Subject: Flat two-axis robot for our dealer range

Hello,

We make linear motion kits and sell them through dealers to small machine builders. They keep asking for a ready-built flat XY gantry robot for picking, dispensing and testing. Please design one. We expect to build 300 a year.

The tool must reach every point of a 1,000 x 550 mm area, lying horizontally. It carries up to 15 kg, centred on the tool face, at 0.5 m/s. With a 1 kg gripper it should reach 1.5 m/s. It should return to a point within 0.5 mm, and the full load at mid-span should not bend the structure across the area by more than 0.5 mm.

Everything, moving parts included, must stay within 1,500 x 1,050 mm and 140 mm of height. Keep it under 13 kg, so that one fitter can lift it. Builders place their own frame members to suit the robot and leave the frame open between them. They must be able to fasten it from below without taking it apart. Tooling goes on from above with M6 screws.

It works indoors in packaging and wood dust, and nobody will grease or oil it.

Our dealers stock motors with the NEMA 23 face: 38.1 mm pilot, four M5 screws on a 47.14 mm square, and a 6.35 mm shaft 20.6 mm long. The robot must take these. Supply is 48 V, and electrical connections are M12 plugs. We sell controllers, cables and enclosures separately.

We will also sell the robot's axes singly, so moulds and dies are open to you for pieces that serve both. Assembly is by two fitters with hand tools and a small bench press.

Regards,
Product management

# The design

**What has to move, and how hard**

The payload weighs 150 N. In the long direction (X) the drive also moves the bridge and tool carriage, estimated at 4.2 kg, so 19.2 kg in all. "No grease" points to dry sliding guides. At a friction of 0.25 they drag 19.2 × 9.81 × 0.25 = 47 N. I allow 28 N more for belts, bearings and shafts: 75 N, to be tested.

The X stops stand 1,045 mm apart, 22.5 mm beyond the working area at each end. The Y stops stand 650 mm apart, 50 mm beyond it.

**Carrying the load across the area**

| Option | At the brief's limits | Result |
|---|---|---|
| One X axis, Y cantilevered | 150 N × 0.55 m = 83 N m; on tracks 40 mm apart, 2,060 N each | Friction alone is about 1,030 N, far beyond an ungeared NEMA 23 motor |
| Two X axes, one driven | 38 N of drag with the load near the far side, 676 mm away, on blocks 71 mm apart: 2 × 0.25 × 38 × 676/71 = 181 N extra | Too much for one motor |
| Two X axes, a motor each | Can skew the bridge if one loses power | One motor is enough |
| **Two X axes, one motor, cross shaft** | Both sides are pulled | Chosen |
| Screw drive | A 12 mm screw 1,145 mm long whirls near 1,090 rpm, so 1.5 m/s needs an 83 mm lead | Toothed belts chosen |
| Recirculating ball guides | Need grease | Dry liners chosen |
| Separate 40 mm beam under the Y rail | 124 + 40 = 164 mm high | The rail is its own beam |

**One motor for both X belts**

A 14-tooth AT5 pulley feeds 70 mm a turn, on a pitch radius of 11.14 mm. A 2.0 N m stepper with an encoder, running at 1.7 N m, gives 1.7/0.01114 = 153 N without a gearbox.

| Case | Motor speed | Force available (estimate) | Drag | Left to accelerate (belts and rotating parts not counted) |
|---|---|---|---|---|
| 15 kg, 0.5 m/s | 429 rpm | 130 N | 75 N | 55 N, 2.9 m/s² |
| 1 kg, 1.5 m/s | 1,286 rpm | 70 N | 41 N | 29 N, 5.6 m/s² |

A 20-tooth pulley would give at most 107 N, leaving 32 N with the full load.

The left pulley shaft runs through its housing and drives the right one through two jaw couplings and a 12 mm cross shaft. With half the peak torque, 1 N m, the shaft winds up by 0.04 mm of travel and the two spiders (300 N m/rad) by 0.07 mm. The right side therefore lags by about 0.11 mm. Jaw couplings do not locate a shaft, so two pillow blocks with swivelling balls carry it.

**A rail that is also the beam**

All three rails share one hollow section, 40 mm wide at the foot, with two 10 mm tracks. The belt returns inside. Its second moment of area is about 60,000 mm⁴. With 150 N in the middle of the 676 mm span, the Y rail bends by 150 × 676³/(48 × 70,000 × 60,000) = 0.23 mm.

The slot underneath has room for size 5 nuts to swivel in from below, so the rails bolt down with everything in place.

**Dry guides that must not bind**

Each carriage has four blocks with two liners each. Keys on the blocks set the 40 mm gauge. Only one track of the left X rail guides the bridge, and only one Y track guides the tool. The other 16 liners float 0.2 mm each way, besides 0.1 mm of running clearance. Four rigidly guided X tracks would bind once the frame's error used up the running clearance.

**Holding the belt ends**

Preload is 200 N and peak drive 179 N, so a clamp is sized for 379 N. Seven teeth at 35.3 N per cm of the 16 mm width hold 395 N. Two M4 set screws press a steel pad on the belt with 1 kN, against 379 × tan 25° = 177 N that lifts the teeth.

On Y, two screws draw the clamps together and two from above lock them. On X the bridge covers the plate, so screws from the carriage's ends draw each clamp toward a central anchor.

**Getting the Y motor past the X housings**

The Y motor hangs 6.7 mm below its rail and overlaps the front left housing by 3 mm in plan. The X carriage plates are 14.5 mm thick, which lifts the motor 3.3 mm clear. At the tool plate's 6.5 mm it would hit.

**Pulley ends**

The belt pulls each shaft toward the rail, so the bearing cradles stand on the face plate, which presses on the rail's end. At worst 400 + 179 = 579 N loads two 6800 bearings, 290 N each, against a static rating of about 0.8 kN. Ribs in the housing keep the belt on the pulley.

**Pieces and how they are made**

| Pieces | Material | Process, and what it asks |
|---|---|---|
| Rails, bearing blocks, clamp sleeves and jaws | Aluminium 6063-T6 | Extruded and sawn; constant section, but for the blocks' milled keys |
| Housings and faces | PA6-GF30 | Moulded; 2.5 mm housing walls, 0.6° draft, metal inserts |
| Liners | Acetal | Moulded; 14.4 mm long, without draft |
| Pillow balls; blocks | Acetal; PA6 | Moulded; two M5 inserts in each block |
| Carriage, tool, motor and support plates | Aluminium 6061-T6 | Milled, anodised |
| Pulleys | Aluminium 6061-T6 | Toothed bar, turned; no flanges |
| Anchors | Aluminium 6061-T6 | Flat bar, sawn and milled |
| Pulley shafts, cross shaft | Stainless 303 | Turned; bearing seats ground |
| Angle brackets | Aluminium A380 | Die-cast; 2,400 a year |
| Clamp pads | Stainless spring steel 301 | Laser-cut strip |
| Guards | Acetal | Laser-cut sheet |

Moulds and dies serve the single axes too. Motors, couplings, belts, bearings, inserts and fasteners are bought.

**Motors and cables**

Each motor sits on a two-plate bracket with four dowels and has two M12 sockets, L-coded for power and A-coded for the encoder. The Y motor's cables travel with the bridge, so each X plate has four spare M4 threads for a cable chain holder.

**Building and servicing**

1. Slide the blocks onto the rail, screw on the faces and thread the belt.
2. Lay each finished spindle in the belt's loop and close the housing over it. The drive housings are slotted to pass over the shaft.
3. Clamp the belt ends, lower the plate onto the keys and tension the belt.
4. Fit the motors, join the X units by the cross shaft, and bracket the bridge on.

X belts are retensioned from the carriage ends, behind small guards. Changing one means lifting off the bridge and plate.

**Check against the brief**

| Target | Verdict |
|---|---|
| 1,000 x 550 mm area | Met: 1,045 x 650 mm between stops |
| 15 kg at 0.5 m/s; 1.5 m/s with 1 kg | Force suffices by estimate; to be tested |
| Return within 0.5 mm | To be tested; an encoder count is 0.035 mm, guide clearance 0.1 mm each way, the right side's lag 0.11 mm each way: 0.46 mm between opposite approaches. Belt stretch and the twist of the motor's own coupling must still be added; if the sum is too much, the controller must approach from one side only |
| Bending under 0.5 mm | The Y rail bends 0.23 mm. Each X rail carries half the load: held only at its ends, it adds 75 × 1,145³/(48 × 70,000 × 60,000) = 0.56 mm, 0.79 mm in all: missed. Fixed every 800 mm, it adds 0.19 mm, 0.42 mm in all: met |
| 1,500 x 1,050 x 140 mm | Met without cable plugs: 1,265 x 945 x 125 mm; 1,343 mm deep with the bridge fully forward. Plugs on the Y motor have 15 mm left above its sockets, to be checked with angled ones; if they stand higher, the motor must be turned, sockets outward |
| Under 13 kg | Met: about 11 kg (rails 4.2, motors 2.3, the rest about 4) |
| Fastened from below, complete | Met: the rails by their lower slots, and each pillow block by two M5 inserts in its feet, where plain slots would need a screw or nut from above. Nothing has to come apart |
| M6 tooling from above | Met: four threads on 87 x 60 mm |
| No lubrication, dust | Met in layout: dry liners with dirt grooves, sealed bearings; wear to be tested |
| NEMA 23, 48 V, M12 | Met. The motors take 4.2 A a phase and A-coded M12 contacts are usually rated 4 A, so the two power sockets are L-coded M12, made for up to 16 A. Your power cables must match |
| Hand tools, small bench press | Enough for all but the heat-set inserts and limiters: these need a heated tip, or must come fitted by the moulder |

Trade-offs, and what stays open:

- The belt clamps have only 4 % in hand at peak load, not counting the pad's friction. The innermost tooth lies outside the pad, and the other six hold only 339 N. Unless a pull test shows that friction makes up the rest, jaw, sleeve and pad must be longer.
- The housings are the hard stops, without buffers. A stop from 1.5 m/s takes about 50 mm, so the controller must slow both axes before their ends. If it fails, ½ × 5.2 × 1.5² = 5.9 J strikes the moulded ends, which aren't shown to survive it: buffers must be added beyond the working area.
- There are no limit switches; each axis homes slowly against a housing.
- The frame must fix each X rail at least every 800 mm, hold the two parallel within the liners' float, leave room for the X motor 6.7 mm below them, and carry the pillow blocks on 7.5 mm pads. The pads' holes, 46 mm apart, must be no wider than 5.5 mm, so that the blocks' inserts bear on the pads; the rails slide on their nuts to line up with the cross shaft.
- Belts, couplings and cross shaft are open and rely on the builder's enclosure. The robot mustn't run without it, and its instructions must say so.

design.py (build123d, millimetres) builds the pieces and their assembly, and ends with product, the parts list, where each made piece names the folder of its shop programs. Its other words: bodies: what moves as one, the first standing still; joins: how the copies of a body hold; joints: a tree, each at 0 in the pose drawn; stops: copies that meet at the end of a range; couples: gears, screws, belts and cables; cables: drawn only; order: each copy with the way it comes from, and how far; show: about six seconds of the product at work; stands: false if it is held, hung or bolted down; mounted: what a wall, door or bench holds; carries: the load of its use; yearly: how many are made in a year; spec: the ratings, loads, sizes and flows of such a product; drives: what moves each axis; tools: tool points with their payload. Part 1 of 2:

FILE: design.py
"""Flat XY gantry: two coupled toothed-belt axes (X) carry a third (Y), all on dry sliding guides."""
from math import cos, hypot, pi, radians, sin, tan

from build123d import *


# ---- Layout. Heights count from the underside of a rail.
X_RAIL, Y_RAIL = 1145, 750
X_SPAN = 676                                    # between the middles of the two X rails
BRIDGE_AT, TOOL_AT = 2.5, 5

# ---- Rail
RAIL_W, SHOULDER_H, WEB_H = 40, 20.5, 22
TRACK_D, TRACK_X, TRACK_H = 10, 20, 29.5
NECK_IN, NECK_OUT = 14, 18.7
SLOT_H, SLOT_W, SLOT_LIP = 8, 5.2, 1.8          # T-slots for size 5 slot nuts
SIDE_ROOM = (8.4, 3.8)                          # behind the lips; these nuts slide in from the end
BASE_ROOM = (11.5, 4.55)                        # the standard slot 5, into which the user's nuts swivel from below
GROOVE_H, GROOVE_W, GROOVE_D = 14.5, 1.6, 0.8
CHAMBER = [(12.6, 8), (12.6, 14), (17.5, 14), (17.5, 18.5), (13, 18.5), (11.5, 19.8)]   # half of the belt's return way
PORT_X, PORT_H, PORT_D = 10, 4, 4.2             # take the pegs of a housing face
RAIL_TAP_DEPTH = 16                             # M6 in the bores of the tracks

# ---- Belt AT5, 16 wide, drawn to 200 N, on 14 teeth: 70 mm a turn
PITCH, TEETH, BELT_W = 5, 14, 16
TOOTH_H, TOOTH_TIP, FLANK, BELT_BACK, CORD_DEPTH = 1.2, 2.5, 25, 1.5, 0.6
PITCH_R = PITCH * TEETH / (2 * pi)
PULLEY_R = PITCH_R - CORD_DEPTH
PULLEY_W, PULLEY_HUB_D, PULLEY_NOSE_D, PULLEY_NOSE, PULLEY_BORE = 18, 18.4, 12.8, 2, 10.03
GROOVE_PLAY, SET_SCREW_X, SET_SCREW_L = 0.08, 17, 5

# ---- End housing
HOUSING_W, HOUSING_H, HOUSING_L, HOUSING_R = 74, 43, 52, 1
SHAFT_H, SHAFT_OUT = 21.5, 25                   # the pulley's axis: height, and distance beyond the rail's end
NOTCH_W, NOTCH_H = 5.6, 5.2
WINDOW_W, WINDOW_H, WINDOW_AT = 22, 13, 33.5
CORNER_X, CORNER_Y = 31.5, 16                   # four M4 between face and housing
MOUNT_X, MOUNT_Y = 18, 14                       # four M5 in the outer end
FACE_T, WALL = 4, 2.5                           # a face plate closes the hollow housing
DRAFT = 0.6                                     # moulded walls lean by this
INSERT_L, INSERT_M4, INSERT_M5 = 8, 5, 6        # stock heat-set inserts, drawn at their holes' size (d + 1): the knurl melts in beyond it
RETURN_W, RETURN_H, RETURN_AT = 20, 5.4, 11
CORNER_BOSS, MOUNT_BOSS, MOUNT_DEPTH, MOUNT_CORE = 10.2, 10.6, 9.5, 5.2
CRADLE_T, CRADLE_W, CRADLE_END = 3.8, 20, 21
SHOULDER_T, SHOULDER_R, END_PLAY = 3, 7, 0.3    # stops a bearing by its outer ring only
GUIDE_X, GUIDE_T, GUIDE_W = 10.5, 2, 25         # ribs that keep the belt on the pulley
LIP_T, LIP_H, LIP_L, SIDE_LIP_L, LIP_X, LIP_PLAY = 2, 3, 10, 20, 19, 0.2
PEG_D, PEG_L = 4, 4
SHAFT_HOLE, SHAFT_SLOT_DRAFT = 11, 3            # a drive housing's side walls are slotted up to the shaft
TONGUE_T, TONGUE_END, TONGUE_PLAY = 3, 22, 0.15 # the drive face's tongues close those slots
LIMITER_D, WASHER_T = 10, 1.6                   # the rail screws clamp a washer and a brass sleeve, not the nylon

# ---- Pulley shafts in 6800 bearings
BEARING_BORE, BEARING_D, BEARING_W, BEARING_X = 10, 19, 5, 28.5
RING_BORE = BEARING_BORE - 0.004                # the middle of an inner ring's tolerance (ISO 492); sealed, C3 clearance
SEAT_D, STUB_D, STUB_L = 10.006, 9.99, 17       # 10 k5 in the bearings, 10 h7 in the clamp hubs
FLAT_L, FLAT_DEPTH = 7, 1
COLLAR_D, COLLAR_L, RELIEF_D, RELIEF_L = 12, 2, 9.6, 0.9                                # stops the pulley and one bearing
BEARING_IN = BEARING_X - BEARING_W / 2
COLLAR_AT = BEARING_IN - COLLAR_L
SEAT_END = BEARING_X + BEARING_W / 2 + 1
STUB_END = HOUSING_W / 2 + STUB_L
BLIND_END, IDLER_END = HOUSING_W / 2 - 1, SEAT_END + 1

# ---- Carriages
PLATE_L, PLATE_W, TOOL_PLATE_T, X_PLATE_T = 100, 73, 6.5, 14.5
BLOCK_L, BLOCK_IN, BLOCK_UP, BLOCK_DOWN = 29, 8.5, 9, 7.5
BLOCK_OUT = PLATE_W / 2 - TRACK_X
BLOCK_Y = (PLATE_L - BLOCK_L) / 2
HOLE_X, HOLE_STEP = 30, 16                      # M6; the outer four lie on 87 x 60
PLATE_H = TRACK_H + BLOCK_UP
LINER_D, LINER_BORE, LINER_FLOAT = 12.8, 10.2, 0.2                                      # a wall thick enough to fill
LINER_L, LINER_Z = 14.4, 7.25                   # two liners fill a block: so short, they leave the mould without draft
LINER_GROOVE_W, LINER_GROOVE_R, LINER_GROOVES = 1.2, 5.4, (-45, 22.5, 67.5, 135)
LUG_D, LUG_H, LUG_HOLE = 2.8, 0.6, 3
KEY_L, KEY_W, KEY_H, KEY_PLAY = 24, 6, 1.2, 0.04                                        # over each block's bore: it sets the gauge
KEYWAY_L, KEYWAY_D = 24.6, 1.5                  # in the plates
CHANNEL_W, CHANNEL_D = 20.4, 2.5                # guides the belt clamps
LOCK_Y, LOCK_TRAVEL, LOCK_TAKE_UP = 17.5, 2.5, 2                                        # of each Y clamp's travel, 2 lie inward
LOCK_SLOT_Y = LOCK_Y - LOCK_TAKE_UP + LOCK_TRAVEL / 2
SCORE_X, SCORE_D = -8, 0.3                      # fine line along the tool plate
ANCHOR_SINK, TOOL_SCREW_SINK, X_SCREW_SINK = 6, 3.5, 7
GUARD_W, GUARD_H, GUARD_T, GUARD_R, GUARD_TOP = 16, 15, 3, 3, 12
GUARD_PLAY, GUARD_SCREW, GUARD_DEPTH = 0.2, 7, 7
SPARE_X, SPARE_Y, SPARE_DEPTH = 12.5, 45, 7     # M4 for the holder of an energy chain

# ---- Belt clamps. In each sleeve two set screws press a steel pad on the belt's back, and so its teeth into the jaw.
# On Y, two screws draw the sleeves together and two on top lock them. On X, where the bridge covers the top,
# two screws from the carriage's end draw each sleeve toward an anchor.
BELT_LAND = SHAFT_H + PULLEY_R                  # the upper strand, between its teeth
BELT_TOP = BELT_LAND + BELT_BACK
SLEEVE_W, SLEEVE_L, SLEEVE_FROM, SLEEVE_LOW, SLEEVE_FLOOR = 20, 31, 7, 23.5, 2.5
SLEEVE_TOP = PLATE_H + CHANNEL_D
SLEEVE_ROOF = BELT_LAND + TOOTH_H + BELT_BACK + 0.5                                     # without the pad, the belt passes over the jaw's teeth
JAW_W, JAW_L, JAW_HEAD, JAW_TEETH, JAW_SCREW_Y, JAW_PLAY = 16.5, 33, 2, 7, 20, 0.1
PAD_T, PAD_R, PAD_SCREWS, PAD_SCREW_L = 1, 1, (11, 32), 6
TENSION_X, TENSION_H, TENSION_DEPTH = 6, 38.1, 10
ANCHOR_L, ANCHOR_H = 19, 7

# ---- Angle brackets of the bridge
ANGLE_W, ANGLE_FOOT, ANGLE_H, ANGLE_T, ANGLE_RIB = 21.5, 20, 13, 3, 2.5
ANGLE_X, ANGLE_SCREW, ANGLE_DRAFT = 10.75, 14.5, 2.5
NUT_L, NUT_W, NUT_T = 12, 8, 3.2                # slot nut size 5

# ---- Jaw couplings, which are bought, and cross shaft
COUPLING_D, COUPLING_L, HUB_L, COUPLING_TURN = 25, 26, 8.5, 225
CLAW_L, CLAW_BORE, CLAW_ANGLE = 8, 15, 56
SLIT_W, CLAMP_Y, CLAMP_SEAT = 1, 8.3, 3
SPIDER_D, SPIDER_RING, SPIDER_BORE, SPIDER_T = 24.6, 14.6, 10.8, 8.8
SPIDER_SQUEEZE, SPIDER_CROWN = 1.2, 2           # degrees: the legs are wider than their gaps, and thinner at both ends
CROSS_D, CROSS_COUPLING_X, MOTOR_COUPLING_X = 12, 279, 57
CROSS_END = CROSS_COUPLING_X - COUPLING_L / 2 + HUB_L

# ---- Pillow blocks
PILLOW_X, PILLOW_L, PILLOW_W, PILLOW_H, PILLOW_FOOT = 88.5, 62, 12, 14, 9
PILLOW_RING, PILLOW_SHOULDER, PILLOW_HOLES, PILLOW_DRAFT = 27, 34, 46, 1
PILLOW_POCKET = [(3, 0), (16.4, 0), (16.2, 6.5), (14.4, 6.5), (14.2, 12), (12.6, 12), (11.6, 7.2), (6.5, 2.4), (3.1, 1.4)]
BALL_D, BALL_W, BALL_BORE = 20, 13, 12.2
SEAT_R, BARB_R, LEAD_R = BALL_D / 2 + 0.08, BALL_D / 2 - 0.35, BALL_D / 2 + 0.4
BARB_X = (SEAT_R ** 2 - BARB_R ** 2) ** 0.5

# ---- Stepper motor NEMA 23 with encoder, and its bracket
NEMA_W, NEMA_HOLES, NEMA_PILOT, NEMA_PILOT_H, NEMA_SHAFT, NEMA_SHAFT_L = 56.4, 47.14, 38.1, 1.6, 6.35, 20.6
NEMA_FLAT, NEMA_FLAT_L, HUB_SET_L = 5.8, 15, 8  # the shaft's flat, and the set screw on it
MOTOR_L, FLANGE_T, COVER_L, STACK_W = 98, 5, 33, 55.6
FLUTE, FLUTE_FLOOR, FLUTE_RUN_OUT, FLANGE_NICK = 10.5, 4.5, 4, -11
SHIELD_L, MOTOR_BEVEL, SOCKET_BOSS_D, SOCKET_BOSS_H = 10, 2.5, 15, 3
SOCKET_X, SOCKET_BACK, SOCKET_H = 11.5, 13, 15  # M12 x 1, L-coded for power and A-coded for the encoder
STATOR_D, STATOR_BORE, STATOR_FROM, STATOR_TO = 48, 29, -50, -16
MOTOR_BEARING_D, MOTOR_BEARING_W, MOTOR_BEARINGS, ROTOR_SHAFT = 22, 7, (-7.5, -65), 8
ENCODER_Z, ENCODER_D, ENCODER_POST, ENCODER_PLUG = -72, 34, 14, (10.5, 10, -76)
COVER_ROOM, COVER_WALL, LEAD_WAY = (44, 44, 26), 3, (-SOCKET_X, 16.5)
POLES, COIL_R, COIL_END, SOCKET_DEPTH = 8, 18.5, 4.5, 5
MOTOR_PLATE_L, MOTOR_PLATE_T, MOTOR_PLATE_AT = 70.7, 10, 72
SUPPORT_IN, SUPPORT_OUT, SUPPORT_RELIEF, SUPPORT_BEVEL = 25.5, 40.5, 30, 4              # from the shaft's axis
SUPPORT_SEAT = HOUSING_L - SHAFT_OUT
TIE_X, TIE_Y, TIE_DEPTH, M5_SINK = 33.5, 15, 13.5, 5.5                                  # two M5 between the plates
PILOT_BORE = NEMA_PILOT + 0.02
# Two dowels in the housing and two in the motor plate centre the motor on the pulley's shaft within 0.1
DOWEL_D, DOWEL_L, DOWEL_X, DOWEL_Y = 4, 12, 35.5, 7.5
DOWEL_TIGHT, DOWEL_SLIP = (3.98, DOWEL_L / 2), (4.02, DOWEL_L / 2 + 0.5)                # reamed size and depth
DOWEL_DRILL, DOWEL_RUN_OUT, DOWEL_LEAD = 3.8, 1, 4.6
DOWEL_BOSS, DOWEL_BOSS_H, DOWEL_CORE = 8.4, 7.5, 3.2

BASE = NEMA_W / 2 - SHAFT_H                     # the motor hangs this far under the rails
BRIDGE_H = PLATE_H + X_PLATE_T
CLEAR = {3: 3.4, 4: 4.5, 5: 5.5, 6: 6.6}        # clearance holes
CORE = {3: 2.5, 4: 3.3, 5: 4.2, 6: 5}           # tap drills
RUN_OUT = 3                                     # of a blind hole beyond its thread
SINK = {3: 6, 5: 9.5, 6: 11}                    # counterbores
CSK = 2.24                                      # countersunk head over its thread
SIDES = (-1, 1)
UP = (Align.CENTER, Align.CENTER, Align.MIN)
DOWN = (Align.CENTER, Align.CENTER, Align.MAX)


def pairs(x, y, about=0):
    return [(i * x, about + j * y) for j in SIDES for i in SIDES]


def tooth(play=0.0):
    """A belt tooth that hangs from its land at y = 0, grown by the play."""
    tip, slope = TOOTH_TIP / 2 + play, tan(radians(FLANK))
    root = tip + (TOOTH_H + 0.5) * slope
    return [(-root, 0.5), (-tip, -TOOTH_H - play), (tip, -TOOTH_H - play), (root, 0.5)]


def sector(middle, angle, reach):
    """A wedge from the axis."""
    return [(0, 0)] + [(reach * cos(radians(middle + a)), reach * sin(radians(middle + a))) for a in (-angle / 2, 0, angle / 2)]


# ---- Rails: x across, y up, z along
def rail_section():
    with BuildSketch() as section:
        Polygon((0, 0), (RAIL_W / 2, 0), (RAIL_W / 2, SHOULDER_H), (NECK_OUT, SHOULDER_H), (NECK_OUT, TRACK_H),
                (TRACK_X - TRACK_D / 2 + 0.3, TRACK_H), (NECK_IN, WEB_H), (0, WEB_H), align=None)
        with Locations((TRACK_X, TRACK_H)):
            Circle(TRACK_D / 2)
        Polygon((0, CHAMBER[0][1]), *CHAMBER, (0, CHAMBER[-1][1]), align=None, mode=Mode.SUBTRACT)
        with Locations((RAIL_W / 2, GROOVE_H)):
            Rectangle(2 * GROOVE_D, GROOVE_W, mode=Mode.SUBTRACT)
        mirror(about=Plane.YZ)
        for mouth, (width, depth) in [(Location((0, 0)), BASE_ROOM), *[(Location((s * RAIL_W / 2, SLOT_H), s * 90), SIDE_ROOM) for s in SIDES]]:
            with Locations(mouth):
                Rectangle(SLOT_W, 2 * SLOT_LIP + 1, mode=Mode.SUBTRACT)
                with Locations((0, SLOT_LIP + depth / 2)):
                    RectangleRounded(width, depth, 0.5, mode=Mode.SUBTRACT)
        fillet([v for v in section.vertices() if abs(v.X) > RAIL_W / 2 - 0.01 and v.Y < WEB_H or abs(v.Y) < 0.01], 0.4)
        fillet([v for v in section.vertices() if any(hypot(abs(v.X) - x, v.Y - y) < 0.01 for x, y in [*CHAMBER, (NECK_IN, WEB_H)])], 0.8)
        with Locations(*[(s * TRACK_X, TRACK_H) for s in SIDES]):
            Circle(CORE[6] / 2, mode=Mode.SUBTRACT)
        with Locations(*[(s * PORT_X, PORT_H) for s in SIDES]):
            Circle(PORT_D / 2, mode=Mode.SUBTRACT)
    return section.sketch


def rail(length):
    with BuildPart() as part:
        extrude(rail_section(), amount=length / 2, both=True, dir=(0, 0, 1))
        with Locations(Plane.XY.offset(length / 2), Plane.XY.rotated((0, 180, 0)).offset(length / 2)):
            with Locations(*[(s * TRACK_X, TRACK_H) for s in SIDES]):
                Cylinder(6 / 2, RAIL_TAP_DEPTH, align=DOWN, mode=Mode.SUBTRACT)
    return part.part


def make_x_rail():
    return rail(X_RAIL)


def make_y_rail():
    return rail(Y_RAIL)


# ---- End housings: x across, y up, z outward from the rail's end
def drafted(sketch, amount, angle=DRAFT):
    """Prisms that rise from the sketch and narrow by the draft."""
    prisms = []
    for face in sketch.faces():
        plane = Plane(face)
        prism = Solid.extrude(face, plane.z_dir * amount)
        walls = [f for f in prism.faces() if abs(f.normal_at().dot(plane.z_dir)) < 0.01]
        prisms.append(prism.draft(walls, plane, angle if amount > 0 else -angle))
    return prisms


def housing_section(wall=0.0):
    """The outline at the joint between face and housing."""
    with BuildSketch(Plane.XY.offset(FACE_T)) as section:
        with Locations((0, HOUSING_H / 2)):
            RectangleRounded(HOUSING_W - 2 * wall, HOUSING_H - 2 * wall, HOUSING_R + wall)
        RectangleRounded(NOTCH_W + 2 * wall, 2 * (NOTCH_H + wall), 1.5 + wall, mode=Mode.SUBTRACT)
    return section.sketch


def dowel_hole(size, depth):
    """A reamed blind hole with a lead-in, from z = 0 downward."""
    with BuildPart() as hole:
        Cylinder(size / 2, depth, align=DOWN)
        Cylinder(DOWEL_DRILL / 2, depth + DOWEL_RUN_OUT, align=DOWN)
        Cone(DOWEL_DRILL / 2, DOWEL_LEAD / 2, (DOWEL_LEAD - DOWEL_DRILL) / 2, align=DOWN)
    return hole.part


def housing_shell(stock=0.0):
    floor = HOUSING_L - WALL
    down = Plane(origin=(0, SHAFT_H, floor), x_dir=(-1, 0, 0), z_dir=(0, 0, -1))
    into_wall_x, into_wall_y = HOUSING_W / 2 - 1.3, HOUSING_H / 2 - 1.3
    boss_x, boss_y = CORNER_X - CORNER_BOSS / 2, CORNER_Y - CORNER_BOSS / 2
    with BuildPart() as part:
        add(drafted(housing_section(), HOUSING_L + stock - FACE_T))
        add(drafted(housing_section(WALL), floor - FACE_T), mode=Mode.SUBTRACT)
        with BuildSketch(down) as corners:      # bosses of the M4 inserts
            with Locations(*pairs(boss_x + CORNER_BOSS, boss_y + CORNER_BOSS)):
                RectangleRounded(2 * CORNER_BOSS, 2 * CORNER_BOSS, CORNER_BOSS / 2)
            Rectangle(2 * into_wall_x, 2 * into_wall_y, mode=Mode.INTERSECT)
        add(drafted(corners.sketch, floor - FACE_T))
        with BuildSketch(down) as mounts:       # bosses of the M5 inserts
            with Locations(*pairs(MOUNT_X, MOUNT_Y + MOUNT_BOSS / 2)):
                RectangleRounded(MOUNT_BOSS, 2 * MOUNT_BOSS, MOUNT_BOSS / 2 - 0.5)
            Rectangle(2 * into_wall_x, 2 * into_wall_y, mode=Mode.INTERSECT)
        add(drafted(mounts.sketch, MOUNT_DEPTH))
        with BuildSketch(down) as ribs:         # bearing cradles and belt guides
            with Locations(*[(s * BEARING_X, 0) for s in SIDES]):
                Rectangle(CRADLE_T, 2 * CORNER_Y - 2)
            with Locations(*[(s * GUIDE_X, 0) for s in SIDES]):
                Rectangle(GUIDE_T, GUIDE_W)
        add(drafted(ribs.sketch, floor - SHAFT_OUT))
        with BuildSketch(down) as shoulders:    # shoulders for the outer rings
            with Locations(*[(s * (BEARING_X + into_wall_x) / 2, 0) for s in SIDES]):
                Rectangle(into_wall_x - BEARING_X, SHOULDER_T)
        add(drafted(shoulders.sketch, floor - SHAFT_OUT - SHOULDER_R))
        with Locations(Location((0, SHAFT_H, SHAFT_OUT), (0, 90, 0))):
            Cylinder(PULLEY_HUB_D / 2 + 0.75, 2 * (GUIDE_X + GUIDE_T), mode=Mode.SUBTRACT)
            with Locations(*[(0, 0, s * BEARING_X) for s in SIDES]):
                Cylinder(BEARING_D / 2, BEARING_W + END_PLAY, mode=Mode.SUBTRACT)
        with Locations(*[(x, y, FACE_T) for x, y in pairs(CORNER_X, CORNER_Y, SHAFT_H)]):
            Cone(INSERT_M4 / 2, INSERT_M4 / 2 - 0.5, floor - FACE_T - 0.5, align=UP, mode=Mode.SUBTRACT)
        with Locations(*[(x, y, HOUSING_L + stock) for x, y in pairs(MOUNT_X, MOUNT_Y, SHAFT_H)]):
            Cone(MOUNT_CORE / 2 - 0.15, MOUNT_CORE / 2, MOUNT_DEPTH + stock, align=DOWN, mode=Mode.SUBTRACT)
    return part.part


def make_idler_housing():
    return housing_shell()


def shaft_slot(end, play=0.0):
    """Seen from the side, x up and y outward: the way from the joint toward the shaft."""
    def half(z):
        return SHAFT_HOLE / 2 - play + (SHAFT_OUT - z) * tan(radians(SHAFT_SLOT_DRAFT))
    return [(SHAFT_H + s * half(z), z) for s, z in ((-1, FACE_T), (1, FACE_T), (1, end), (-1, end))]


def drive_moulding(stock=0.0):
    """The shell with slots, so that it passes over a finished spindle, and with a boss for a dowel behind each bearing."""
    shell, dowels = housing_shell(stock), [(s * BEARING_X, SHAFT_H) for s in SIDES]
    with BuildPart() as part:
        add(shell)
        with BuildSketch(Plane.YZ.offset(HOUSING_W / 2 - WALL - 1)):
            Polygon(*shaft_slot(SHAFT_OUT), align=None)
            with Locations((SHAFT_H, SHAFT_OUT)):
                Circle(SHAFT_HOLE / 2)
        slot = extrude(amount=2 * WALL, mode=Mode.SUBTRACT)
        mirror(slot, about=Plane.YZ, mode=Mode.SUBTRACT)
        with Locations(*[(x, y, HOUSING_L - WALL) for x, y in dowels]):
            Cone(DOWEL_BOSS / 2 - 0.15, DOWEL_BOSS / 2, DOWEL_BOSS_H, align=DOWN)
        with Locations(*[(x, y, HOUSING_L + stock) for x, y in dowels]):
            Cone(DOWEL_CORE / 2 - 0.15, DOWEL_CORE / 2, DOWEL_SLIP[1] + stock, align=DOWN, mode=Mode.SUBTRACT)
    return part.part


def make_drive_housing():
    moulding, dowel = drive_moulding(), dowel_hole(*DOWEL_SLIP)
    with BuildPart() as part:
        add(moulding)
        with Locations(*[(x, y, HOUSING_L) for x, y in pairs(MOUNT_X, MOUNT_Y, SHAFT_H)]):
            Hole(INSERT_M5 / 2, INSERT_L + 0.5)
        with Locations(*[(s * BEARING_X, SHAFT_H, HOUSING_L) for s in SIDES]):
            add(dowel, mode=Mode.SUBTRACT)
    return part.part


def make_housing_face():
    inner = Plane.XY.offset(FACE_T).shift_origin((0, SHAFT_H, FACE_T))
    lip = WALL + LIP_T / 2 + LIP_PLAY
    with BuildPart() as part:
        add(drafted(housing_section(), -FACE_T))
        with BuildSketch():                     # windows for the two strands
            with Locations((0, WINDOW_AT)):
                RectangleRounded(WINDOW_W, WINDOW_H, 3)
            with Locations((0, RETURN_AT)):
                RectangleRounded(RETURN_W, RETURN_H, 1)
        extrude(amount=FACE_T, taper=1, mode=Mode.SUBTRACT)
        with BuildSketch(inner):                # cradles that take the belt's pull from the bearings
            with Locations(*[(s * BEARING_X, 0) for s in SIDES]):
                Rectangle(CRADLE_T, CRADLE_W)
        extrude(amount=CRADLE_END - FACE_T, taper=DRAFT)
        with Locations(Location((0, SHAFT_H, SHAFT_OUT), (0, 90, 0))):
            Cylinder(BEARING_D / 2, HOUSING_W, mode=Mode.SUBTRACT)
        with BuildSketch(inner):                # lips that centre the housing
            with Locations(*[(s * (HOUSING_W / 2 - lip), 0) for s in SIDES]):
                Rectangle(LIP_T, SIDE_LIP_L)
            with Locations(*pairs(LIP_X, HOUSING_H / 2 - lip)):
                Rectangle(LIP_L, LIP_T)
        extrude(amount=LIP_H, taper=3)
        with Locations(*[(s * PORT_X, PORT_H) for s in SIDES]):
            Cone((PEG_D - 0.4) / 2, PEG_D / 2, PEG_L, align=DOWN)
        with Locations(Plane.XY.rotated((0, 180, 0))):
            with Locations(*[(s * TRACK_X, TRACK_H) for s in SIDES]):
                Hole(LIMITER_D / 2, FACE_T)
            with Locations(*[(s * CORNER_X, SHAFT_H - CORNER_Y) for s in SIDES]):
                Hole(CLEAR[4] / 2, FACE_T)
            with Locations(*[(s * CORNER_X, SHAFT_H + CORNER_Y) for s in SIDES]):
                CounterSinkHole(CLEAR[4] / 2, CSK * 4 / 2, FACE_T, 90)
    return part.part


def make_drive_face():
    face, outside, high = make_housing_face(), HOUSING_W / 2, TONGUE_END - FACE_T
    lean = high * tan(radians(DRAFT))
    with BuildPart() as tongue:                 # flush with the housing's side
        with BuildSketch(Plane.YZ):
            Polygon(*shaft_slot(TONGUE_END, TONGUE_PLAY), align=None)
            with Locations((SHAFT_H, SHAFT_OUT)):
                Circle(SHAFT_HOLE / 2, mode=Mode.SUBTRACT)
        extrude(amount=HOUSING_W)
        with BuildSketch(Plane.XZ):
            Polygon((outside - TONGUE_T, FACE_T), (outside, FACE_T), (outside - lean, TONGUE_END), (outside - TONGUE_T + lean, TONGUE_END), align=None)
        extrude(amount=HOUSING_H, both=True, mode=Mode.INTERSECT)
        mirror(about=Plane.YZ)
    with BuildPart() as part:
        add(face)
        add(tongue.part)
    return part.part


# ---- Pulley and its shafts: z along the shaft, x away from the rail, y up
def pulley_section():
    with BuildSketch() as section:
        Circle(PULLEY_R)
        with Locations(*[Rot(0, 0, 360 * k / TEETH) * Pos(0, PULLEY_R) for k in range(TEETH)]):
            Polygon(*tooth(GROOVE_PLAY), align=None, mode=Mode.SUBTRACT)
    return section.sketch


def make_pulley():
    with BuildPart() as part:
        extrude(pulley_section(), amount=PULLEY_W / 2, both=True)
        with Locations((0, 0, COLLAR_AT)):
            Cylinder(PULLEY_HUB_D / 2, COLLAR_AT + BEARING_IN - PULLEY_NOSE, align=DOWN)
            Cylinder(PULLEY_NOSE_D / 2, COLLAR_AT + BEARING_IN, align=DOWN)             # its nose bears on an inner ring only
        Hole(PULLEY_BORE / 2)
        chamfer([e for e in part.edges().filter_by(GeomType.CIRCLE) if abs(e.radius - PULLEY_BORE / 2) < 0.001], 0.3)
        with Locations(*[Location((0, 0, s * SET_SCREW_X), (0, -90, 0)) for s in SIDES]):
            Cylinder(4 / 2, PULLEY_HUB_D, align=UP, mode=Mode.SUBTRACT)
    return part.part


def pulley_shaft(low, high):
    """A seat for the pulley and both bearings, with a collar and a flat under each set screw, and stubs out to low and high."""
    with BuildPart() as part:
        Cylinder(SEAT_D / 2, 2 * SEAT_END)
        with Locations((0, 0, low)):
            Cylinder(STUB_D / 2, high - low, align=UP)
        with Locations((0, 0, COLLAR_AT + COLLAR_L / 2)):
            Cylinder(SEAT_D, COLLAR_L + 2 * RELIEF_L, mode=Mode.SUBTRACT)
            Cylinder(RELIEF_D / 2, COLLAR_L + 2 * RELIEF_L)
            Cylinder(COLLAR_D / 2, COLLAR_L)
        ends = part.edges().filter_by(GeomType.CIRCLE).sort_by(Axis.Z)
        chamfer([ends[0], ends[-1]], 0.5)
        with Locations(*[(-BEARING_BORE / 2, 0, s * SET_SCREW_X) for s in SIDES]):
            Box(2 * FLAT_DEPTH, BEARING_BORE, FLAT_L, mode=Mode.SUBTRACT)
    return part.part


def make_through_shaft():
    return pulley_shaft(-STUB_END, STUB_END)


def make_drive_shaft():
    return pulley_shaft(-STUB_END, BLIND_END)


def make_idler_shaft():
    return pulley_shaft(-IDLER_END, IDLER_END)


def belt_section(rail_length):
    """x along the rail, y up from the pulleys' axes."""
    # An open length, with an end in each clamp: it is drawn closed between the two clamps
    half = rail_length / 2 + SHAFT_OUT
    run, wrap = round(2 * half / PITCH), TEETH // 2
    root = TOOTH_TIP / 2 + TOOTH_H * tan(radians(FLANK))
    corners = [(root, 0), (TOOTH_TIP / 2, -TOOTH_H), (-TOOTH_TIP / 2, -TOOTH_H), (-root, 0)]
    straight = [(half - k * PITCH + x, PULLEY_R + y) for k in range(1, run) for x, y in corners]
    bent = [(Pos(-half, 0) * Rot(0, 0, 360 * k / TEETH) * Pos(x, y + (PULLEY_R if y else (PULLEY_R ** 2 - x ** 2) ** 0.5 + 0.02))).position
            for k in range(wrap + 1) for x, y in corners]
    side = [Vector(p) for p in straight] + bent
    return Face(SlotCenterToCenter(2 * half, 2 * (PULLEY_R + BELT_BACK)).wire(), [Wire.make_polygon(side + [-p for p in side])])


def belt(rail_length):
    section = belt_section(rail_length)
    with BuildPart() as part:
        extrude(section.moved(Pos(0, 0, -BELT_W / 2)), amount=BELT_W, dir=(0, 0, 1), clean=False)
    return part.part


def make_x_belt():
    return belt(X_RAIL)


def make_y_belt():
    return belt(Y_RAIL)


# ---- Bearing block and liner: z along the track, x outward, y up
def block_section(bore=LINER_D, top=BLOCK_UP):
    with BuildSketch() as section:
        Polygon((-BLOCK_IN, top), (-BLOCK_IN, 0), (0, 0), (0, -BLOCK_DOWN), (BLOCK_OUT, -BLOCK_DOWN), (BLOCK_OUT, top), align=None)
        fillet([v for v in section.vertices() if hypot(v.X, v.Y) > 1 and v.Y < top - 1], 0.5)
        Circle(bore / 2, mode=Mode.SUBTRACT)
    return section.sketch


def make_bearing_block():
    with BuildPart() as part:
        extrude(block_section(), amount=BLOCK_L / 2, both=True)
        chamfer([e for e in part.edges().filter_by(GeomType.CIRCLE) if abs(e.radius - LINER_D / 2) < 0.001], 0.3)
        with BuildSketch(Plane.XZ.offset(-BLOCK_UP)):                                   # the key
            SlotOverall(KEY_L, KEY_W - KEY_PLAY, rotation=90)
        extrude(amount=-KEY_H)
        chamfer(part.edges().group_by(Axis.Y)[-1], 0.3)
        with Locations(Location((0, BLOCK_UP, 0), (-90, 0, 0))):
            with Locations(*[(0, s * LINER_Z) for s in SIDES]):
                Hole(LUG_HOLE / 2, BLOCK_UP)    # catches a liner's lug
            with Locations(*[(HOLE_X - TRACK_X, s * HOLE_STEP / 2) for s in SIDES]):
                Hole(6 / 2)
    return part.part


def liner(side_play):
    """Straight inside and out, so that it bears and is backed over its whole length."""
    with BuildPart() as part:
        with BuildSketch():
            Circle(LINER_D / 2)
            if side_play:
                SlotCenterToCenter(2 * side_play, LINER_BORE, mode=Mode.SUBTRACT)
            else:
                Circle(LINER_BORE / 2, mode=Mode.SUBTRACT)
            Rectangle(LINER_D, LINER_D, align=Align.MAX, mode=Mode.SUBTRACT)
            with Locations(*[Rot(0, 0, a) for a in LINER_GROOVES]):                     # dirt grooves
                Rectangle(LINER_GROOVE_R, LINER_GROOVE_W, align=(Align.MIN, Align.CENTER), mode=Mode.SUBTRACT)
        extrude(amount=LINER_L / 2, both=True)
        with Locations(Location((0, LINER_D / 2 - 0.2, 0), (-90, 0, 0))):
            Cone(LUG_D / 2, LUG_D / 2 - 0.5, LUG_H + 0.2, align=UP)
    return part.part


def make_liner():
    return liner(0)


def make_floating_liner():
    return liner(LINER_FLOAT)


# ---- Carriage plates: x across, y along, underside at z = 0
INNER_HOLES = pairs(HOLE_X, BLOCK_Y - HOLE_STEP / 2)
OUTER_HOLES = pairs(HOLE_X, BLOCK_Y + HOLE_STEP / 2)
ANGLE_HOLES = pairs(ANGLE_X, RAIL_W / 2 + ANGLE_SCREW)
SPARE_HOLES = pairs(SPARE_X, SPARE_Y)
KEYWAYS = pairs(TRACK_X, BLOCK_Y)


def carriage_blank(thickness):
    """A plate with the channel for the belt clamps and a keyway for each block."""
    with BuildPart() as part:
        Box(PLATE_W, PLATE_L, thickness, align=UP)
        Box(CHANNEL_W, PLATE_L, CHANNEL_D, align=UP, mode=Mode.SUBTRACT)
        with BuildSketch():
            with Locations(*KEYWAYS):
                SlotOverall(KEYWAY_L, KEY_W, rotation=90)
        extrude(amount=KEYWAY_D, mode=Mode.SUBTRACT)
    return part.part


def make_tool_plate():
    blank, head = carriage_blank(TOOL_PLATE_T), CSK * 5
    with BuildPart() as part:
        add(blank)
        for y in (-LOCK_SLOT_Y, LOCK_SLOT_Y):   # countersunk slots for the lock screws
            with BuildSketch(Plane(origin=(0, y, TOOL_PLATE_T))) as mouth:
                SlotCenterToCenter(LOCK_TRAVEL, head, rotation=90)
            add(drafted(mouth.sketch, -(head - 5) / 2, 45), mode=Mode.SUBTRACT)
            with BuildSketch(Plane(origin=(0, y, 0))):
                SlotCenterToCenter(LOCK_TRAVEL, CLEAR[5], rotation=90)
            extrude(amount=TOOL_PLATE_T, mode=Mode.SUBTRACT)
        with Locations(Plane.XY.offset(TOOL_PLATE_T)):
            with Locations(*OUTER_HOLES):
                Hole(CLEAR[6] / 2)
            with Locations(*INNER_HOLES):
                CounterBoreHole(CLEAR[6] / 2, SINK[6] / 2, TOOL_SCREW_SINK)
        with BuildSketch(Plane.XZ):
            with Locations((SCORE_X, TOOL_PLATE_T)):
                RegularPolygon(SCORE_D, 4)
        extrude(amount=PLATE_L / 2, both=True, mode=Mode.SUBTRACT)
    return part.part


def make_carriage_plate():
    blank = carriage_blank(X_PLATE_T)
    with BuildPart() as part:
        add(blank)
        with Locations(Plane.XY.offset(X_PLATE_T)):
            CounterBoreHole(CLEAR[5] / 2, SINK[5] / 2, ANCHOR_SINK)                     # for the anchor
            with Locations(*INNER_HOLES, *OUTER_HOLES):
                CounterBoreHole(CLEAR[6] / 2, SINK[6] / 2, X_SCREW_SINK)
            with Locations(*ANGLE_HOLES):
                Hole(4 / 2)
            with Locations(*SPARE_HOLES):
                Hole(4 / 2, SPARE_DEPTH)
                Hole(CORE[4] / 2, SPARE_DEPTH + RUN_OUT)
        for turn in (0, 180):
            end = Plane.XZ.rotated((0, 0, turn)).offset(PLATE_L / 2)
            with BuildSketch(end):              # recess for a guard
                RectangleRounded(GUARD_W + 2 * GUARD_PLAY, 2 * (GUARD_TOP + GUARD_PLAY), GUARD_R + GUARD_PLAY)
            extrude(amount=-GUARD_T, mode=Mode.SUBTRACT)
            with Locations(end * Pos(0, GUARD_SCREW, -GUARD_T)):
                Hole(3 / 2, GUARD_DEPTH)
                Hole(CORE[3] / 2, GUARD_DEPTH + RUN_OUT)
    return part.part


def make_guard():
    """Covers the tension screws at each end of an X carriage; y counts from the plate's underside."""
    with BuildPart() as part:
        with BuildSketch():
            with Locations((0, GUARD_TOP - GUARD_H / 2)):
                RectangleRounded(GUARD_W, GUARD_H, GUARD_R)
        extrude(amount=GUARD_T)
        with Locations((0, GUARD_SCREW, GUARD_T)):
            CounterSinkHole(CLEAR[3] / 2, CSK * 3 / 2, counter_sink_angle=90)
    return part.part


# ---- Belt clamp: x across, y up, z along the belt from one of its teeth
def sleeve_section():
    floor = SLEEVE_LOW + SLEEVE_FLOOR
    with BuildSketch() as section:
        with Locations((0, (SLEEVE_LOW + SLEEVE_TOP) / 2)):
            RectangleRounded(SLEEVE_W, SLEEVE_TOP - SLEEVE_LOW, 0.5)
        with Locations((0, (floor + SLEEVE_ROOF) / 2)):
            RectangleRounded(JAW_W + 0.8, SLEEVE_ROOF - floor, 0.4, mode=Mode.SUBTRACT)
        with Locations((-TENSION_X, TENSION_H)):
            Circle(CLEAR[3] / 2, mode=Mode.SUBTRACT)
    return section.sketch


def sleeve_blank():
    with BuildPart() as part:
        extrude(Plane.XY.offset(SLEEVE_FROM) * sleeve_section(), amount=SLEEVE_L)
        with Locations(Location((0, SLEEVE_LOW, JAW_SCREW_Y), (90, 0, 0))):
            CounterSinkHole(CLEAR[3] / 2, CSK * 3 / 2, SLEEVE_FLOOR, 90)
        with Locations(*[Location((0, SLEEVE_TOP, z), (-90, 0, 0)) for z in PAD_SCREWS]):
            Hole(4 / 2, SLEEVE_TOP - SLEEVE_ROOF)
    return part.part


def make_x_sleeve():
    blank = sleeve_blank()
    with BuildPart() as part:
        add(blank)
        with Locations((TENSION_X, TENSION_H)):
            Hole(CLEAR[3] / 2)
    return part.part


def make_anchor():
    with BuildPart() as part:
        with Locations((0, SLEEVE_TOP - ANCHOR_H / 2)):
            Box(SLEEVE_W, ANCHOR_H, ANCHOR_L)
        with Locations(Location((0, SLEEVE_TOP, 0), (-90, 0, 0))):
            Hole(5 / 2)
        with Locations(*[(s * TENSION_X, TENSION_H) for s in SIDES]):
            Hole(3 / 2)
    return part.part


def make_y_sleeve():
    blank = sleeve_blank()
    with BuildPart() as part:
        add(blank)
        with Locations(Location((0, SLEEVE_TOP, LOCK_Y), (-90, 0, 0))):
            Hole(5 / 2, SLEEVE_TOP - SLEEVE_ROOF)
        with Locations(Location((TENSION_X, TENSION_H, SLEEVE_FROM), (180, 0, 0))):
            Hole(3 / 2, TENSION_DEPTH)
            Hole(CORE[3] / 2, TENSION_DEPTH + RUN_OUT)
    return part.part


def jaw_section():
    """x along the belt, y up. The belt's teeth seat on the floors of the grooves, and the head bears on the sleeve's inner end."""
    floor, top, start, end = SLEEVE_LOW + SLEEVE_FLOOR, BELT_LAND - JAW_PLAY, SLEEVE_FROM - JAW_HEAD, SLEEVE_FROM - JAW_HEAD + JAW_L
    with BuildSketch() as section:
        Polygon((start, top), (start, SLEEVE_LOW), (SLEEVE_FROM, SLEEVE_LOW), (SLEEVE_FROM, floor), (end, floor), (end, top), align=None)
        with Locations(*[((k + 1) * PITCH, BELT_LAND + JAW_PLAY) for k in range(JAW_TEETH)]):
            Polygon(*tooth(JAW_PLAY), align=None, mode=Mode.SUBTRACT)
    return section.sketch


def make_clamp_jaw():
    with BuildPart() as part:
        extrude(jaw_section(), amount=JAW_W / 2, both=True)
        with Locations(Location((JAW_SCREW_Y, SLEEVE_LOW + SLEEVE_FLOOR, 0), (90, 0, 0))):
            Hole(3 / 2)
    return part.part


def make_clamp_pad():
    with BuildPart() as part:
        with BuildSketch():
            RectangleRounded(JAW_W, SLEEVE_L, PAD_R)
        extrude(amount=PAD_T)
    return part.part


# ---- Angle bracket: x along the Y rail, y away from it, z up; it is cast corner first
ANGLE_RIM = [(ANGLE_FOOT, 0), (ANGLE_FOOT, ANGLE_T), (ANGLE_H, ANGLE_T), (ANGLE_T, ANGLE_H), (0, ANGLE_H)]


def angle_wedge(width):
    """What lies between two flanks that are drafted toward the bracket's corner."""
    lean = ANGLE_FOOT * tan(radians(ANGLE_DRAFT))
    with BuildPart() as wedge:
        with BuildSketch(Plane(origin=(0, 0, 0), x_dir=(1, 0, 0), z_dir=(0, -1, 1))):
            Polygon((lean - width / 2, -2), (width / 2 - lean, -2), (width / 2, ANGLE_FOOT - 2), (-width / 2, ANGLE_FOOT - 2), align=None)
        extrude(amount=ANGLE_FOOT, both=True)
    return wedge.part


def angle_casting():
    outside, inside = angle_wedge(ANGLE_W), angle_wedge(ANGLE_W - 2 * ANGLE_RIB)
    with BuildPart() as part:
        with BuildSketch(Plane.YZ):
            Polygon((0, 0), *ANGLE_RIM, align=None)
        extrude(amount=ANGLE_W, both=True)
        add(outside, mode=Mode.INTERSECT)
        with BuildSketch(Plane.YZ):
            with Locations((ANGLE_T, ANGLE_T)):
                RectangleRounded(ANGLE_FOOT, ANGLE_FOOT, 0.8, align=Align.MIN)
        add(extrude(amount=ANGLE_W, both=True, mode=Mode.PRIVATE) & inside, mode=Mode.SUBTRACT)
    return part.part


def make_angle_bracket():
    casting = angle_casting()
    with BuildPart() as part:
        add(casting)
        with Locations((0, ANGLE_SCREW, ANGLE_T), Location((0, ANGLE_T, SLOT_H), (-90, 0, 0))):
            Hole(CLEAR[4] / 2)
    return part.part


# ---- Jaw coupling: z along the shaft, from the hub's back
def hub(bore):
    with BuildPart() as part:
        Cylinder(COUPLING_D / 2, HUB_L + CLAW_L, align=UP)
        with Locations((0, 0, HUB_L + CLAW_L)):
            CounterBoreHole(bore / 2, CLAW_BORE / 2, CLAW_L)
        chamfer(part.edges().group_by(Axis.Z)[0], 0.4)
        with BuildSketch(Plane.XY.offset(HUB_L)):
            for middle in (90, 270):
                Polygon(*sector(middle, 180 - CLAW_ANGLE, COUPLING_D), align=None)
        extrude(amount=CLAW_L, mode=Mode.SUBTRACT)
        Box(SLIT_W, COUPLING_D, HUB_L, align=(Align.CENTER, Align.MIN, Align.MIN), mode=Mode.SUBTRACT)
        with Locations(Location((0, CLAMP_Y, HUB_L / 2), (0, 90, 0))):                  # M3 clamp screw across the slit
            Cylinder(3 / 2, COUPLING_D, mode=Mode.SUBTRACT)
            Cylinder(CLEAR[3] / 2, COUPLING_D, align=UP, mode=Mode.SUBTRACT)
        with BuildSketch(Plane.YZ.offset(CLAMP_SEAT)):                                  # its seat is open to the rim
            with Locations((CLAMP_Y + COUPLING_D / 2, HUB_L / 2)):
                SlotCenterToCenter(COUPLING_D, SINK[3])
        extrude(amount=COUPLING_D, mode=Mode.SUBTRACT)
    return part.part


def make_coupling_hub():
    return hub(BEARING_BORE)


def make_motor_hub():
    blank = hub(NEMA_SHAFT)
    with BuildPart() as part:
        add(blank)
        with Locations(Location((0, 0, HUB_L / 2), (0, 90, 0))):                        # M4 set screw on the shaft's flat
            Cylinder(4 / 2, COUPLING_D, align=UP, mode=Mode.SUBTRACT)
    return part.part


def make_spider():
    with BuildPart() as part:
        with BuildSketch() as star:
            for k in range(4):
                Polygon(*sector(90 * k, 90 - CLAW_ANGLE + SPIDER_SQUEEZE, SPIDER_D), align=None)
            Circle(SPIDER_RING / 2)
            Circle(SPIDER_D / 2, mode=Mode.INTERSECT)
        add([half for s in SIDES for half in drafted(star.sketch, s * SPIDER_T / 2, SPIDER_CROWN)])
        Cone(SPIDER_BORE / 2 + 0.1, SPIDER_BORE / 2, SPIDER_T, mode=Mode.SUBTRACT)
    return part.part


def make_cross_shaft():
    with BuildPart() as part:
        Cylinder(CROSS_D / 2, 2 * (CROSS_END - HUB_L))
        Cylinder(STUB_D / 2, 2 * CROSS_END)
        rims = part.edges().filter_by(GeomType.CIRCLE)
        chamfer([e for e in rims if e.radius > STUB_D / 2 + 0.1 or abs(e.arc_center.Z) > CROSS_END - 0.1], 0.4)
    return part.part


# ---- Pillow block: x along the shaft, foot on z = 0
def pillow_seat():
    """The room for the ball: a sphere, a barb and its lead-in, about the x axis."""
    face = PILLOW_W / 2
    deep = (-face, (SEAT_R ** 2 - face ** 2) ** 0.5)
    with BuildPart() as room:
        with BuildSketch(Plane.XY.offset(PILLOW_H)):
            with BuildLine():
                ThreePointArc(deep, (0, SEAT_R), (BARB_X, BARB_R))
                Polyline((BARB_X, BARB_R), (face, LEAD_R), (face, 0), (-face, 0), deep)
            make_face()
        revolve(axis=Axis((0, 0, PILLOW_H), (1, 0, 0)))
    return room.part


def pillow_body():
    lean = 0.4
    with BuildPart() as part:
        with BuildSketch():
            RectangleRounded(PILLOW_W, PILLOW_L, PILLOW_W / 2 - 1)
        extrude(amount=PILLOW_H + PILLOW_RING, taper=PILLOW_DRAFT)
        with BuildSketch(Plane.YZ) as side:
            Polygon((0, 0), (PILLOW_L, 0), (PILLOW_L, PILLOW_FOOT), (PILLOW_SHOULDER / 2, PILLOW_FOOT),
                    (PILLOW_SHOULDER / 2 - lean, PILLOW_H + 1), (0, PILLOW_H + 1), align=None)
            mirror(about=Plane.YZ)
            with Locations((0, PILLOW_H)):
                Circle(PILLOW_RING / 2)
            fillet([v for v in side.vertices() if 0 < v.Y < PILLOW_H + 2 and abs(v.X) < PILLOW_L / 2], 1)
        extrude(amount=PILLOW_W, both=True, mode=Mode.INTERSECT)
        with Locations(*[(0, s * PILLOW_HOLES / 2) for s in SIDES]):                    # M5 inserts, for screws from below
            Cone(INSERT_M5 / 2, INSERT_M5 / 2 - 0.1, PILLOW_FOOT, align=UP, mode=Mode.SUBTRACT)
        with BuildSketch(Plane.YZ):             # cored from below
            Polygon(*PILLOW_POCKET, align=None)
            mirror(about=Plane.YZ)
        pockets = extrude(amount=PILLOW_W / 2, both=True, mode=Mode.PRIVATE)
        with BuildSketch():
            Rectangle(PILLOW_W - 2 * WALL, PILLOW_L)
        add(extrude(amount=PILLOW_H, taper=PILLOW_DRAFT, mode=Mode.PRIVATE) & pockets, mode=Mode.SUBTRACT)
    return part.part


def make_pillow_block():
    body, seat = pillow_body(), pillow_seat()
    with BuildPart() as part:
        add(body)
        add(seat, mode=Mode.SUBTRACT)
    return part.part


def make_pillow_ball():
    with BuildPart() as part:
        Sphere(BALL_D / 2)
        Box(BALL_D, BALL_D, BALL_W, mode=Mode.INTERSECT)
        Hole(BALL_BORE / 2)
        chamfer([e for e in part.edges().filter_by(GeomType.CIRCLE) if abs(e.radius - BALL_BORE / 2) < 0.001], 0.4)
    return part.part


# ---- Motor bracket: z along the shaft, x away from the rail, y up
NEMA_SCREWS = pairs(NEMA_HOLES / 2, NEMA_HOLES / 2)
TIE_SCREWS = [(TIE_X, s * TIE_Y) for s in SIDES]
TIE_DOWELS = [(DOWEL_X, s * DOWEL_Y) for s in SIDES]
SUPPORT_DOWELS = [Location((SUPPORT_SEAT, 0, s * BEARING_X), (0, -90, 0)) for s in SIDES]
SUPPORT_DOWELS += [Location((x, y, -MOTOR_PLATE_AT), (180, 0, 0)) for x, y in TIE_DOWELS]


def make_motor_plate():
    """The motor's NEMA 23 flange bears on z = 0."""
    dowel = dowel_hole(*DOWEL_SLIP)
    with BuildPart() as part:
        with Locations((MOTOR_PLATE_L / 2 - NEMA_W / 2, 0)):
            Box(MOTOR_PLATE_L, NEMA_W, MOTOR_PLATE_T, align=UP)
        Hole(PILOT_BORE / 2)
        chamfer(part.edges().filter_by(GeomType.CIRCLE).sort_by(Axis.Z)[0], 0.4)
        with Locations(*NEMA_SCREWS):
            Hole(5 / 2)
        with Locations(*[Location((x, y, 0), (180, 0, 0)) for x, y in TIE_SCREWS]):
            CounterBoreHole(CLEAR[5] / 2, SINK[5] / 2, M5_SINK)
        with Locations(*[(x, y, MOTOR_PLATE_T) for x, y in TIE_DOWELS]):
            add(dowel, mode=Mode.SUBTRACT)
    return part.part


def make_support_plate():
    step, dowel = -HOUSING_W / 2, dowel_hole(*DOWEL_TIGHT)
    with BuildPart() as part:
        with Locations((SUPPORT_IN, 0, -MOTOR_PLATE_AT)):
            Box(SUPPORT_OUT - SUPPORT_IN, HOUSING_H, MOTOR_PLATE_AT + step, align=(Align.MIN, Align.CENTER, Align.MIN))
        chamfer(part.edges().filter_by(Axis.Z).group_by(Axis.X)[0], SUPPORT_BEVEL)
        Cylinder(SUPPORT_RELIEF, 2 * MOTOR_PLATE_AT, mode=Mode.SUBTRACT)                # room round the coupling
        with Locations((SUPPORT_SEAT, 0, 0)):
            Box(SUPPORT_OUT - SUPPORT_SEAT, HOUSING_H, HOUSING_W, align=(Align.MIN, Align.CENTER, Align.CENTER))
        with Locations(*[Location((SUPPORT_OUT, y, z), (0, 90, 0)) for z, y in pairs(MOUNT_X, MOUNT_Y)]):
            CounterBoreHole(CLEAR[5] / 2, SINK[5] / 2, M5_SINK)
        with Locations(*[Location((x, y, -MOTOR_PLATE_AT), (180, 0, 0)) for x, y in TIE_SCREWS]):
            Hole(5 / 2, TIE_DEPTH)
            Hole(CORE[5] / 2, TIE_DEPTH + RUN_OUT)
        with Locations(*SUPPORT_DOWELS):
            add(dowel, mode=Mode.SUBTRACT)
    return part.part


# ---- Stepper motor, a bought unit: flange on z = 0, shaft toward +z, sockets up
SOCKET_PLACES = [Location((s * SOCKET_X, NEMA_W / 2, SOCKET_BACK - MOTOR_L), (-90, 0, 0)) for s in SIDES]


def motor_section(width, fluted):
    """A square with flutes for the screws in the corners named."""
    with BuildSketch() as flutes:
        with Locations(*fluted):
            Rectangle(2 * FLUTE, 2 * FLUTE)
        chamfer(flutes.vertices(), FLUTE_FLOOR)
    with BuildSketch() as section:
        Rectangle(width, width)
        add(flutes.sketch, mode=Mode.SUBTRACT)
        chamfer([v for v in section.vertices() if max(abs(v.X), abs(v.Y)) > width / 2 - 0.01], MOTOR_BEVEL)
    return section.sketch

def make_motor_case():
    corners, cover = pairs(NEMA_W / 2, NEMA_W / 2), COVER_L - MOTOR_L
    with BuildPart() as part:
        extrude(Pos(0, 0, cover) * motor_section(NEMA_W, corners[:2]), amount=-COVER_L)
        with BuildSketch(Plane.YZ):             # the upper flutes run out in the cover
            Polygon((NEMA_W / 2 - FLUTE, cover), (NEMA_W / 2, cover - FLUTE_RUN_OUT), (NEMA_W / 2, cover), align=None)
        extrude(amount=NEMA_W, both=True, mode=Mode.SUBTRACT)
        extrude(motor_section(STACK_W, corners), amount=cover - FLUTE_RUN_OUT)
        extrude(motor_section(NEMA_W, corners), amount=-SHIELD_L)
        with BuildSketch():
            RectangleRounded(NEMA_W, NEMA_W, 3.5)
            with Locations(*NEMA_SCREWS):
                Circle(5.3 / 2, mode=Mode.SUBTRACT)
        extrude(amount=-FLANGE_T)
        with PolarLocations(NEMA_W / 2, 4), Locations((0, FLANGE_NICK, -1.5)):
            Box(4, 3, 3, mode=Mode.SUBTRACT)
        Cylinder(NEMA_PILOT / 2, NEMA_PILOT_H, align=UP)
        with Locations((0, 0, (STATOR_FROM + STATOR_TO) / 2)):                          # rooms inside
            Cylinder(STATOR_D / 2, STATOR_TO - STATOR_FROM + 2 * (COIL_END + 3), mode=Mode.SUBTRACT)
        with Locations((0, 0, COVER_WALL - MOTOR_L)):
            Box(*COVER_ROOM, align=UP, mode=Mode.SUBTRACT)
        with Locations((0, 0, NEMA_PILOT_H)):
            Hole(ROTOR_SHAFT / 2 + 1, MOTOR_L - COVER_L / 2)
        with Locations(*[(0, 0, z) for z in MOTOR_BEARINGS]):
            Cylinder(MOTOR_BEARING_D / 2, MOTOR_BEARING_W, align=UP, mode=Mode.SUBTRACT)
        with Locations((*LEAD_WAY, STATOR_FROM)):                                       # way of the phase leads
            Cylinder(2.5, COVER_L, align=DOWN, mode=Mode.SUBTRACT)
        with Locations(*SOCKET_PLACES):
            Cylinder(SOCKET_BOSS_D / 2, SOCKET_BOSS_H, align=UP)
            Hole(6, 8)
    return part.part


def make_motor_stator():
    with BuildPart() as part:                   # eight wound poles
        with BuildSketch(Plane.XY.offset(STATOR_FROM)):
            Circle(STATOR_D / 2)
            Circle(STATOR_BORE / 2, mode=Mode.SUBTRACT)
            with PolarLocations(COIL_R - 0.5, POLES, start_angle=180 / POLES):
                Rectangle(7.5, 1.5, mode=Mode.SUBTRACT)
        extrude(amount=STATOR_TO - STATOR_FROM)
        with Locations((0, 0, (STATOR_FROM + STATOR_TO) / 2)), PolarLocations(COIL_R, POLES):
            Box(5.5, 9, STATOR_TO - STATOR_FROM + 2 * COIL_END)
    return part.part


def make_motor_rotor():
    with BuildPart() as part:
        Cylinder(NEMA_SHAFT / 2, NEMA_SHAFT_L, align=UP)
        chamfer(part.edges().sort_by(Axis.Z)[-1], 0.4)
        with Locations(Rot(0, 0, COUPLING_TURN) * Pos(0, NEMA_SHAFT / 2, NEMA_SHAFT_L)):                # the flat faces the hub's set screw
            Box(NEMA_SHAFT, 2 * (NEMA_SHAFT - NEMA_FLAT), NEMA_FLAT_L, align=DOWN, mode=Mode.SUBTRACT)
        Cylinder(ROTOR_SHAFT / 2, 6 - ENCODER_Z, align=DOWN)
        with Locations((0, 0, STATOR_FROM)):
            Cylinder(STATOR_BORE / 2 - 0.15, STATOR_TO - STATOR_FROM, align=UP)         # toothed magnet rotor
        with Locations((0, 0, ENCODER_Z - 2)):
            Cylinder(11, 0.6, align=DOWN)       # code disc of 500 lines
    return part.part


def make_motor_bearing():
    with BuildPart() as part:                   # size 608
        Cylinder(MOTOR_BEARING_D / 2, MOTOR_BEARING_W, align=UP)
        Hole(ROTOR_SHAFT / 2 + 0.02)
    return part.part


def make_encoder():
    posts = COVER_WALL - MOTOR_L + COVER_ROOM[2] - ENCODER_Z
    with BuildPart() as part:                   # board on two posts, with its light gate
        with Locations((0, 0, ENCODER_Z)):
            Cylinder(ENCODER_D / 2, 1.6, align=UP)
            with Locations(*[(s * ENCODER_POST, 0) for s in SIDES]):
                Cylinder(2, posts, align=UP)
            with Locations((0, -12)):
                Box(9, 7, 5, align=DOWN)
            with Locations((0, 0, -2.3)):
                Cylinder(11.5, 1.6, mode=Mode.SUBTRACT)
        with Locations(ENCODER_PLUG):
            Box(5, 4, ENCODER_Z - ENCODER_PLUG[2], align=UP)
        Hole(ROTOR_SHAFT / 2 + 1)
    return part.part


def make_socket_shell():
    with BuildPart() as part:
        with BuildSketch(Plane.XY.offset(SOCKET_BOSS_H)):
            Circle(SOCKET_BOSS_D / 2 - 0.75)
            Rectangle(SOCKET_BOSS_D, 12.5, mode=Mode.INTERSECT)                         # spanner flats
        extrude(amount=2)
        with Locations((0, 0, -SOCKET_DEPTH)):
            Cylinder(6, SOCKET_H + SOCKET_DEPTH, align=UP)
        chamfer(part.edges().sort_by(Axis.Z)[-1], 0.5)
        Hole(4.5)
    return part.part


def socket_insert(pins, pin_d, key_w):
    with BuildPart() as part:
        with Locations((0, 0, -SOCKET_DEPTH)):
            Cylinder(4.5, SOCKET_H + SOCKET_DEPTH - 0.3, align=UP)
        with Locations((0, 0, SOCKET_H)):
            Cylinder(4.1, 8, align=DOWN, mode=Mode.SUBTRACT)
        with Locations((0, 0, SOCKET_H - 8)):
            Cylinder(pin_d / 2, 6, align=UP)
            with PolarLocations(2.6, pins - 1, start_angle=45):
                Cylinder(pin_d / 2, 6, align=UP)
            with Locations((0, 3.9)):
                Box(key_w, 1, 7, align=UP)      # a plain key stands for the coding
    return part.part


def make_power_insert():
    return socket_insert(5, 1.5, 1.6)           # L-coded: thicker pins


def make_encoder_insert():
    return socket_insert(8, 0.9, 1.2)           # A-coded


# ---- Standard parts
def screw(kind, d, length):
    """ISO 4762 cap, ISO 7380 button, ISO 10642 countersunk or ISO 4026 set screw; the shank points to -z."""
    across, high, key = {
        "cap": {3: (5.5, 3, 2.5), 5: (8.5, 5, 4), 6: (10, 6, 5)},
        "button": {4: (7.6, 2.2, 2.5), 6: (10.5, 3.3, 4)},
        "countersunk": {3: (CSK * 3, 0, 2), 4: (CSK * 4, 0, 2.5), 5: (CSK * 5, 0, 3)},
        "set": {4: (4, 0, 2)}}[kind][d]
    with BuildPart() as part:
        Cylinder(d / 2, length, align=DOWN)
        chamfer(part.edges().sort_by(Axis.Z)[0], 0.1 * d)
        if kind == "cap":
            Cylinder(across / 2, high, align=UP)
            chamfer(part.edges().sort_by(Axis.Z)[-1], 0.08 * d)
        if kind == "button":
            with BuildSketch(Plane.XZ):
                with BuildLine():
                    Polyline((0.65 * key, high), (0, high), (0, 0), (across / 2, 0), (across / 2, 0.15 * high))
                    RadiusArc((across / 2, 0.15 * high), (0.65 * key, high), -0.6 * across)
                make_face()
            revolve(axis=Axis.Z)
        if kind == "countersunk":
            Cone(d / 2, across / 2, (across - d) / 2, align=DOWN)
        with BuildSketch(Plane.XY.offset(high)):
            RegularPolygon(key / 2, 6, major_radius=False)
        extrude(amount=-0.55 * (high or 0.8 * d), mode=Mode.SUBTRACT)
    return part.part


def ring(bore, outside, width, align):
    with BuildPart() as part:
        Cylinder(outside / 2, width, align=align)
        Hole(bore / 2)
    return part.part


def make_dowel():
    with BuildPart() as part:
        Cylinder(DOWEL_D / 2, DOWEL_L, align=UP)
        chamfer(part.edges().filter_by(GeomType.CIRCLE), 0.4)
    return part.part


def make_slot_nut():
    with BuildPart() as part:
        Box(NUT_L, NUT_W, NUT_T, align=DOWN)
        chamfer(part.edges().filter_by(Axis.X).group_by(Axis.Z)[0], 1)
        Hole(4 / 2)
    return part.part


# ---- Places. A unit has x across, y along its rail toward the drive end, and z up.
ALONG = Location(Plane(origin=(0, 0, 0), x_dir=(-1, 0, 0), z_dir=(0, 1, 0)))           # z along the rail, y up
ACROSS = Location(Plane(origin=(0, 0, 0), x_dir=(0, 1, 0), z_dir=(1, 0, 0)))           # z across the rail, y up
HALF_TURNS = (Rot(0, 0, 0), Rot(0, 0, 180))
FLIP = Rot(180, 0, 0)

UNITS = [Pos(-X_SPAN / 2, 0, BASE), Pos(X_SPAN / 2, 0, BASE), Pos(0, BRIDGE_AT, BASE + BRIDGE_H) * Rot(0, 0, 90)]
LENGTHS = [X_RAIL, X_RAIL, Y_RAIL]
CARRIAGES = [unit * Pos(0, at) for unit, at in zip(UNITS, (BRIDGE_AT, BRIDGE_AT, -TOOL_AT))]
ENDS = [unit * turn * Pos(0, length / 2) for unit, length in zip(UNITS, LENGTHS) for turn in HALF_TURNS]
HOUSINGS = [end * ALONG for end in ENDS]
SHAFTS = [end * Pos(0, SHAFT_OUT, SHAFT_H) * ACROSS for end in ENDS]
DRIVEN = [SHAFTS[0], SHAFTS[4]]
MOTORS = [shaft * Pos(0, 0, -MOTOR_PLATE_AT - MOTOR_PLATE_T) for shaft in DRIVEN]
PLATES = [carriage * Pos(0, 0, PLATE_H) for carriage in CARRIAGES]
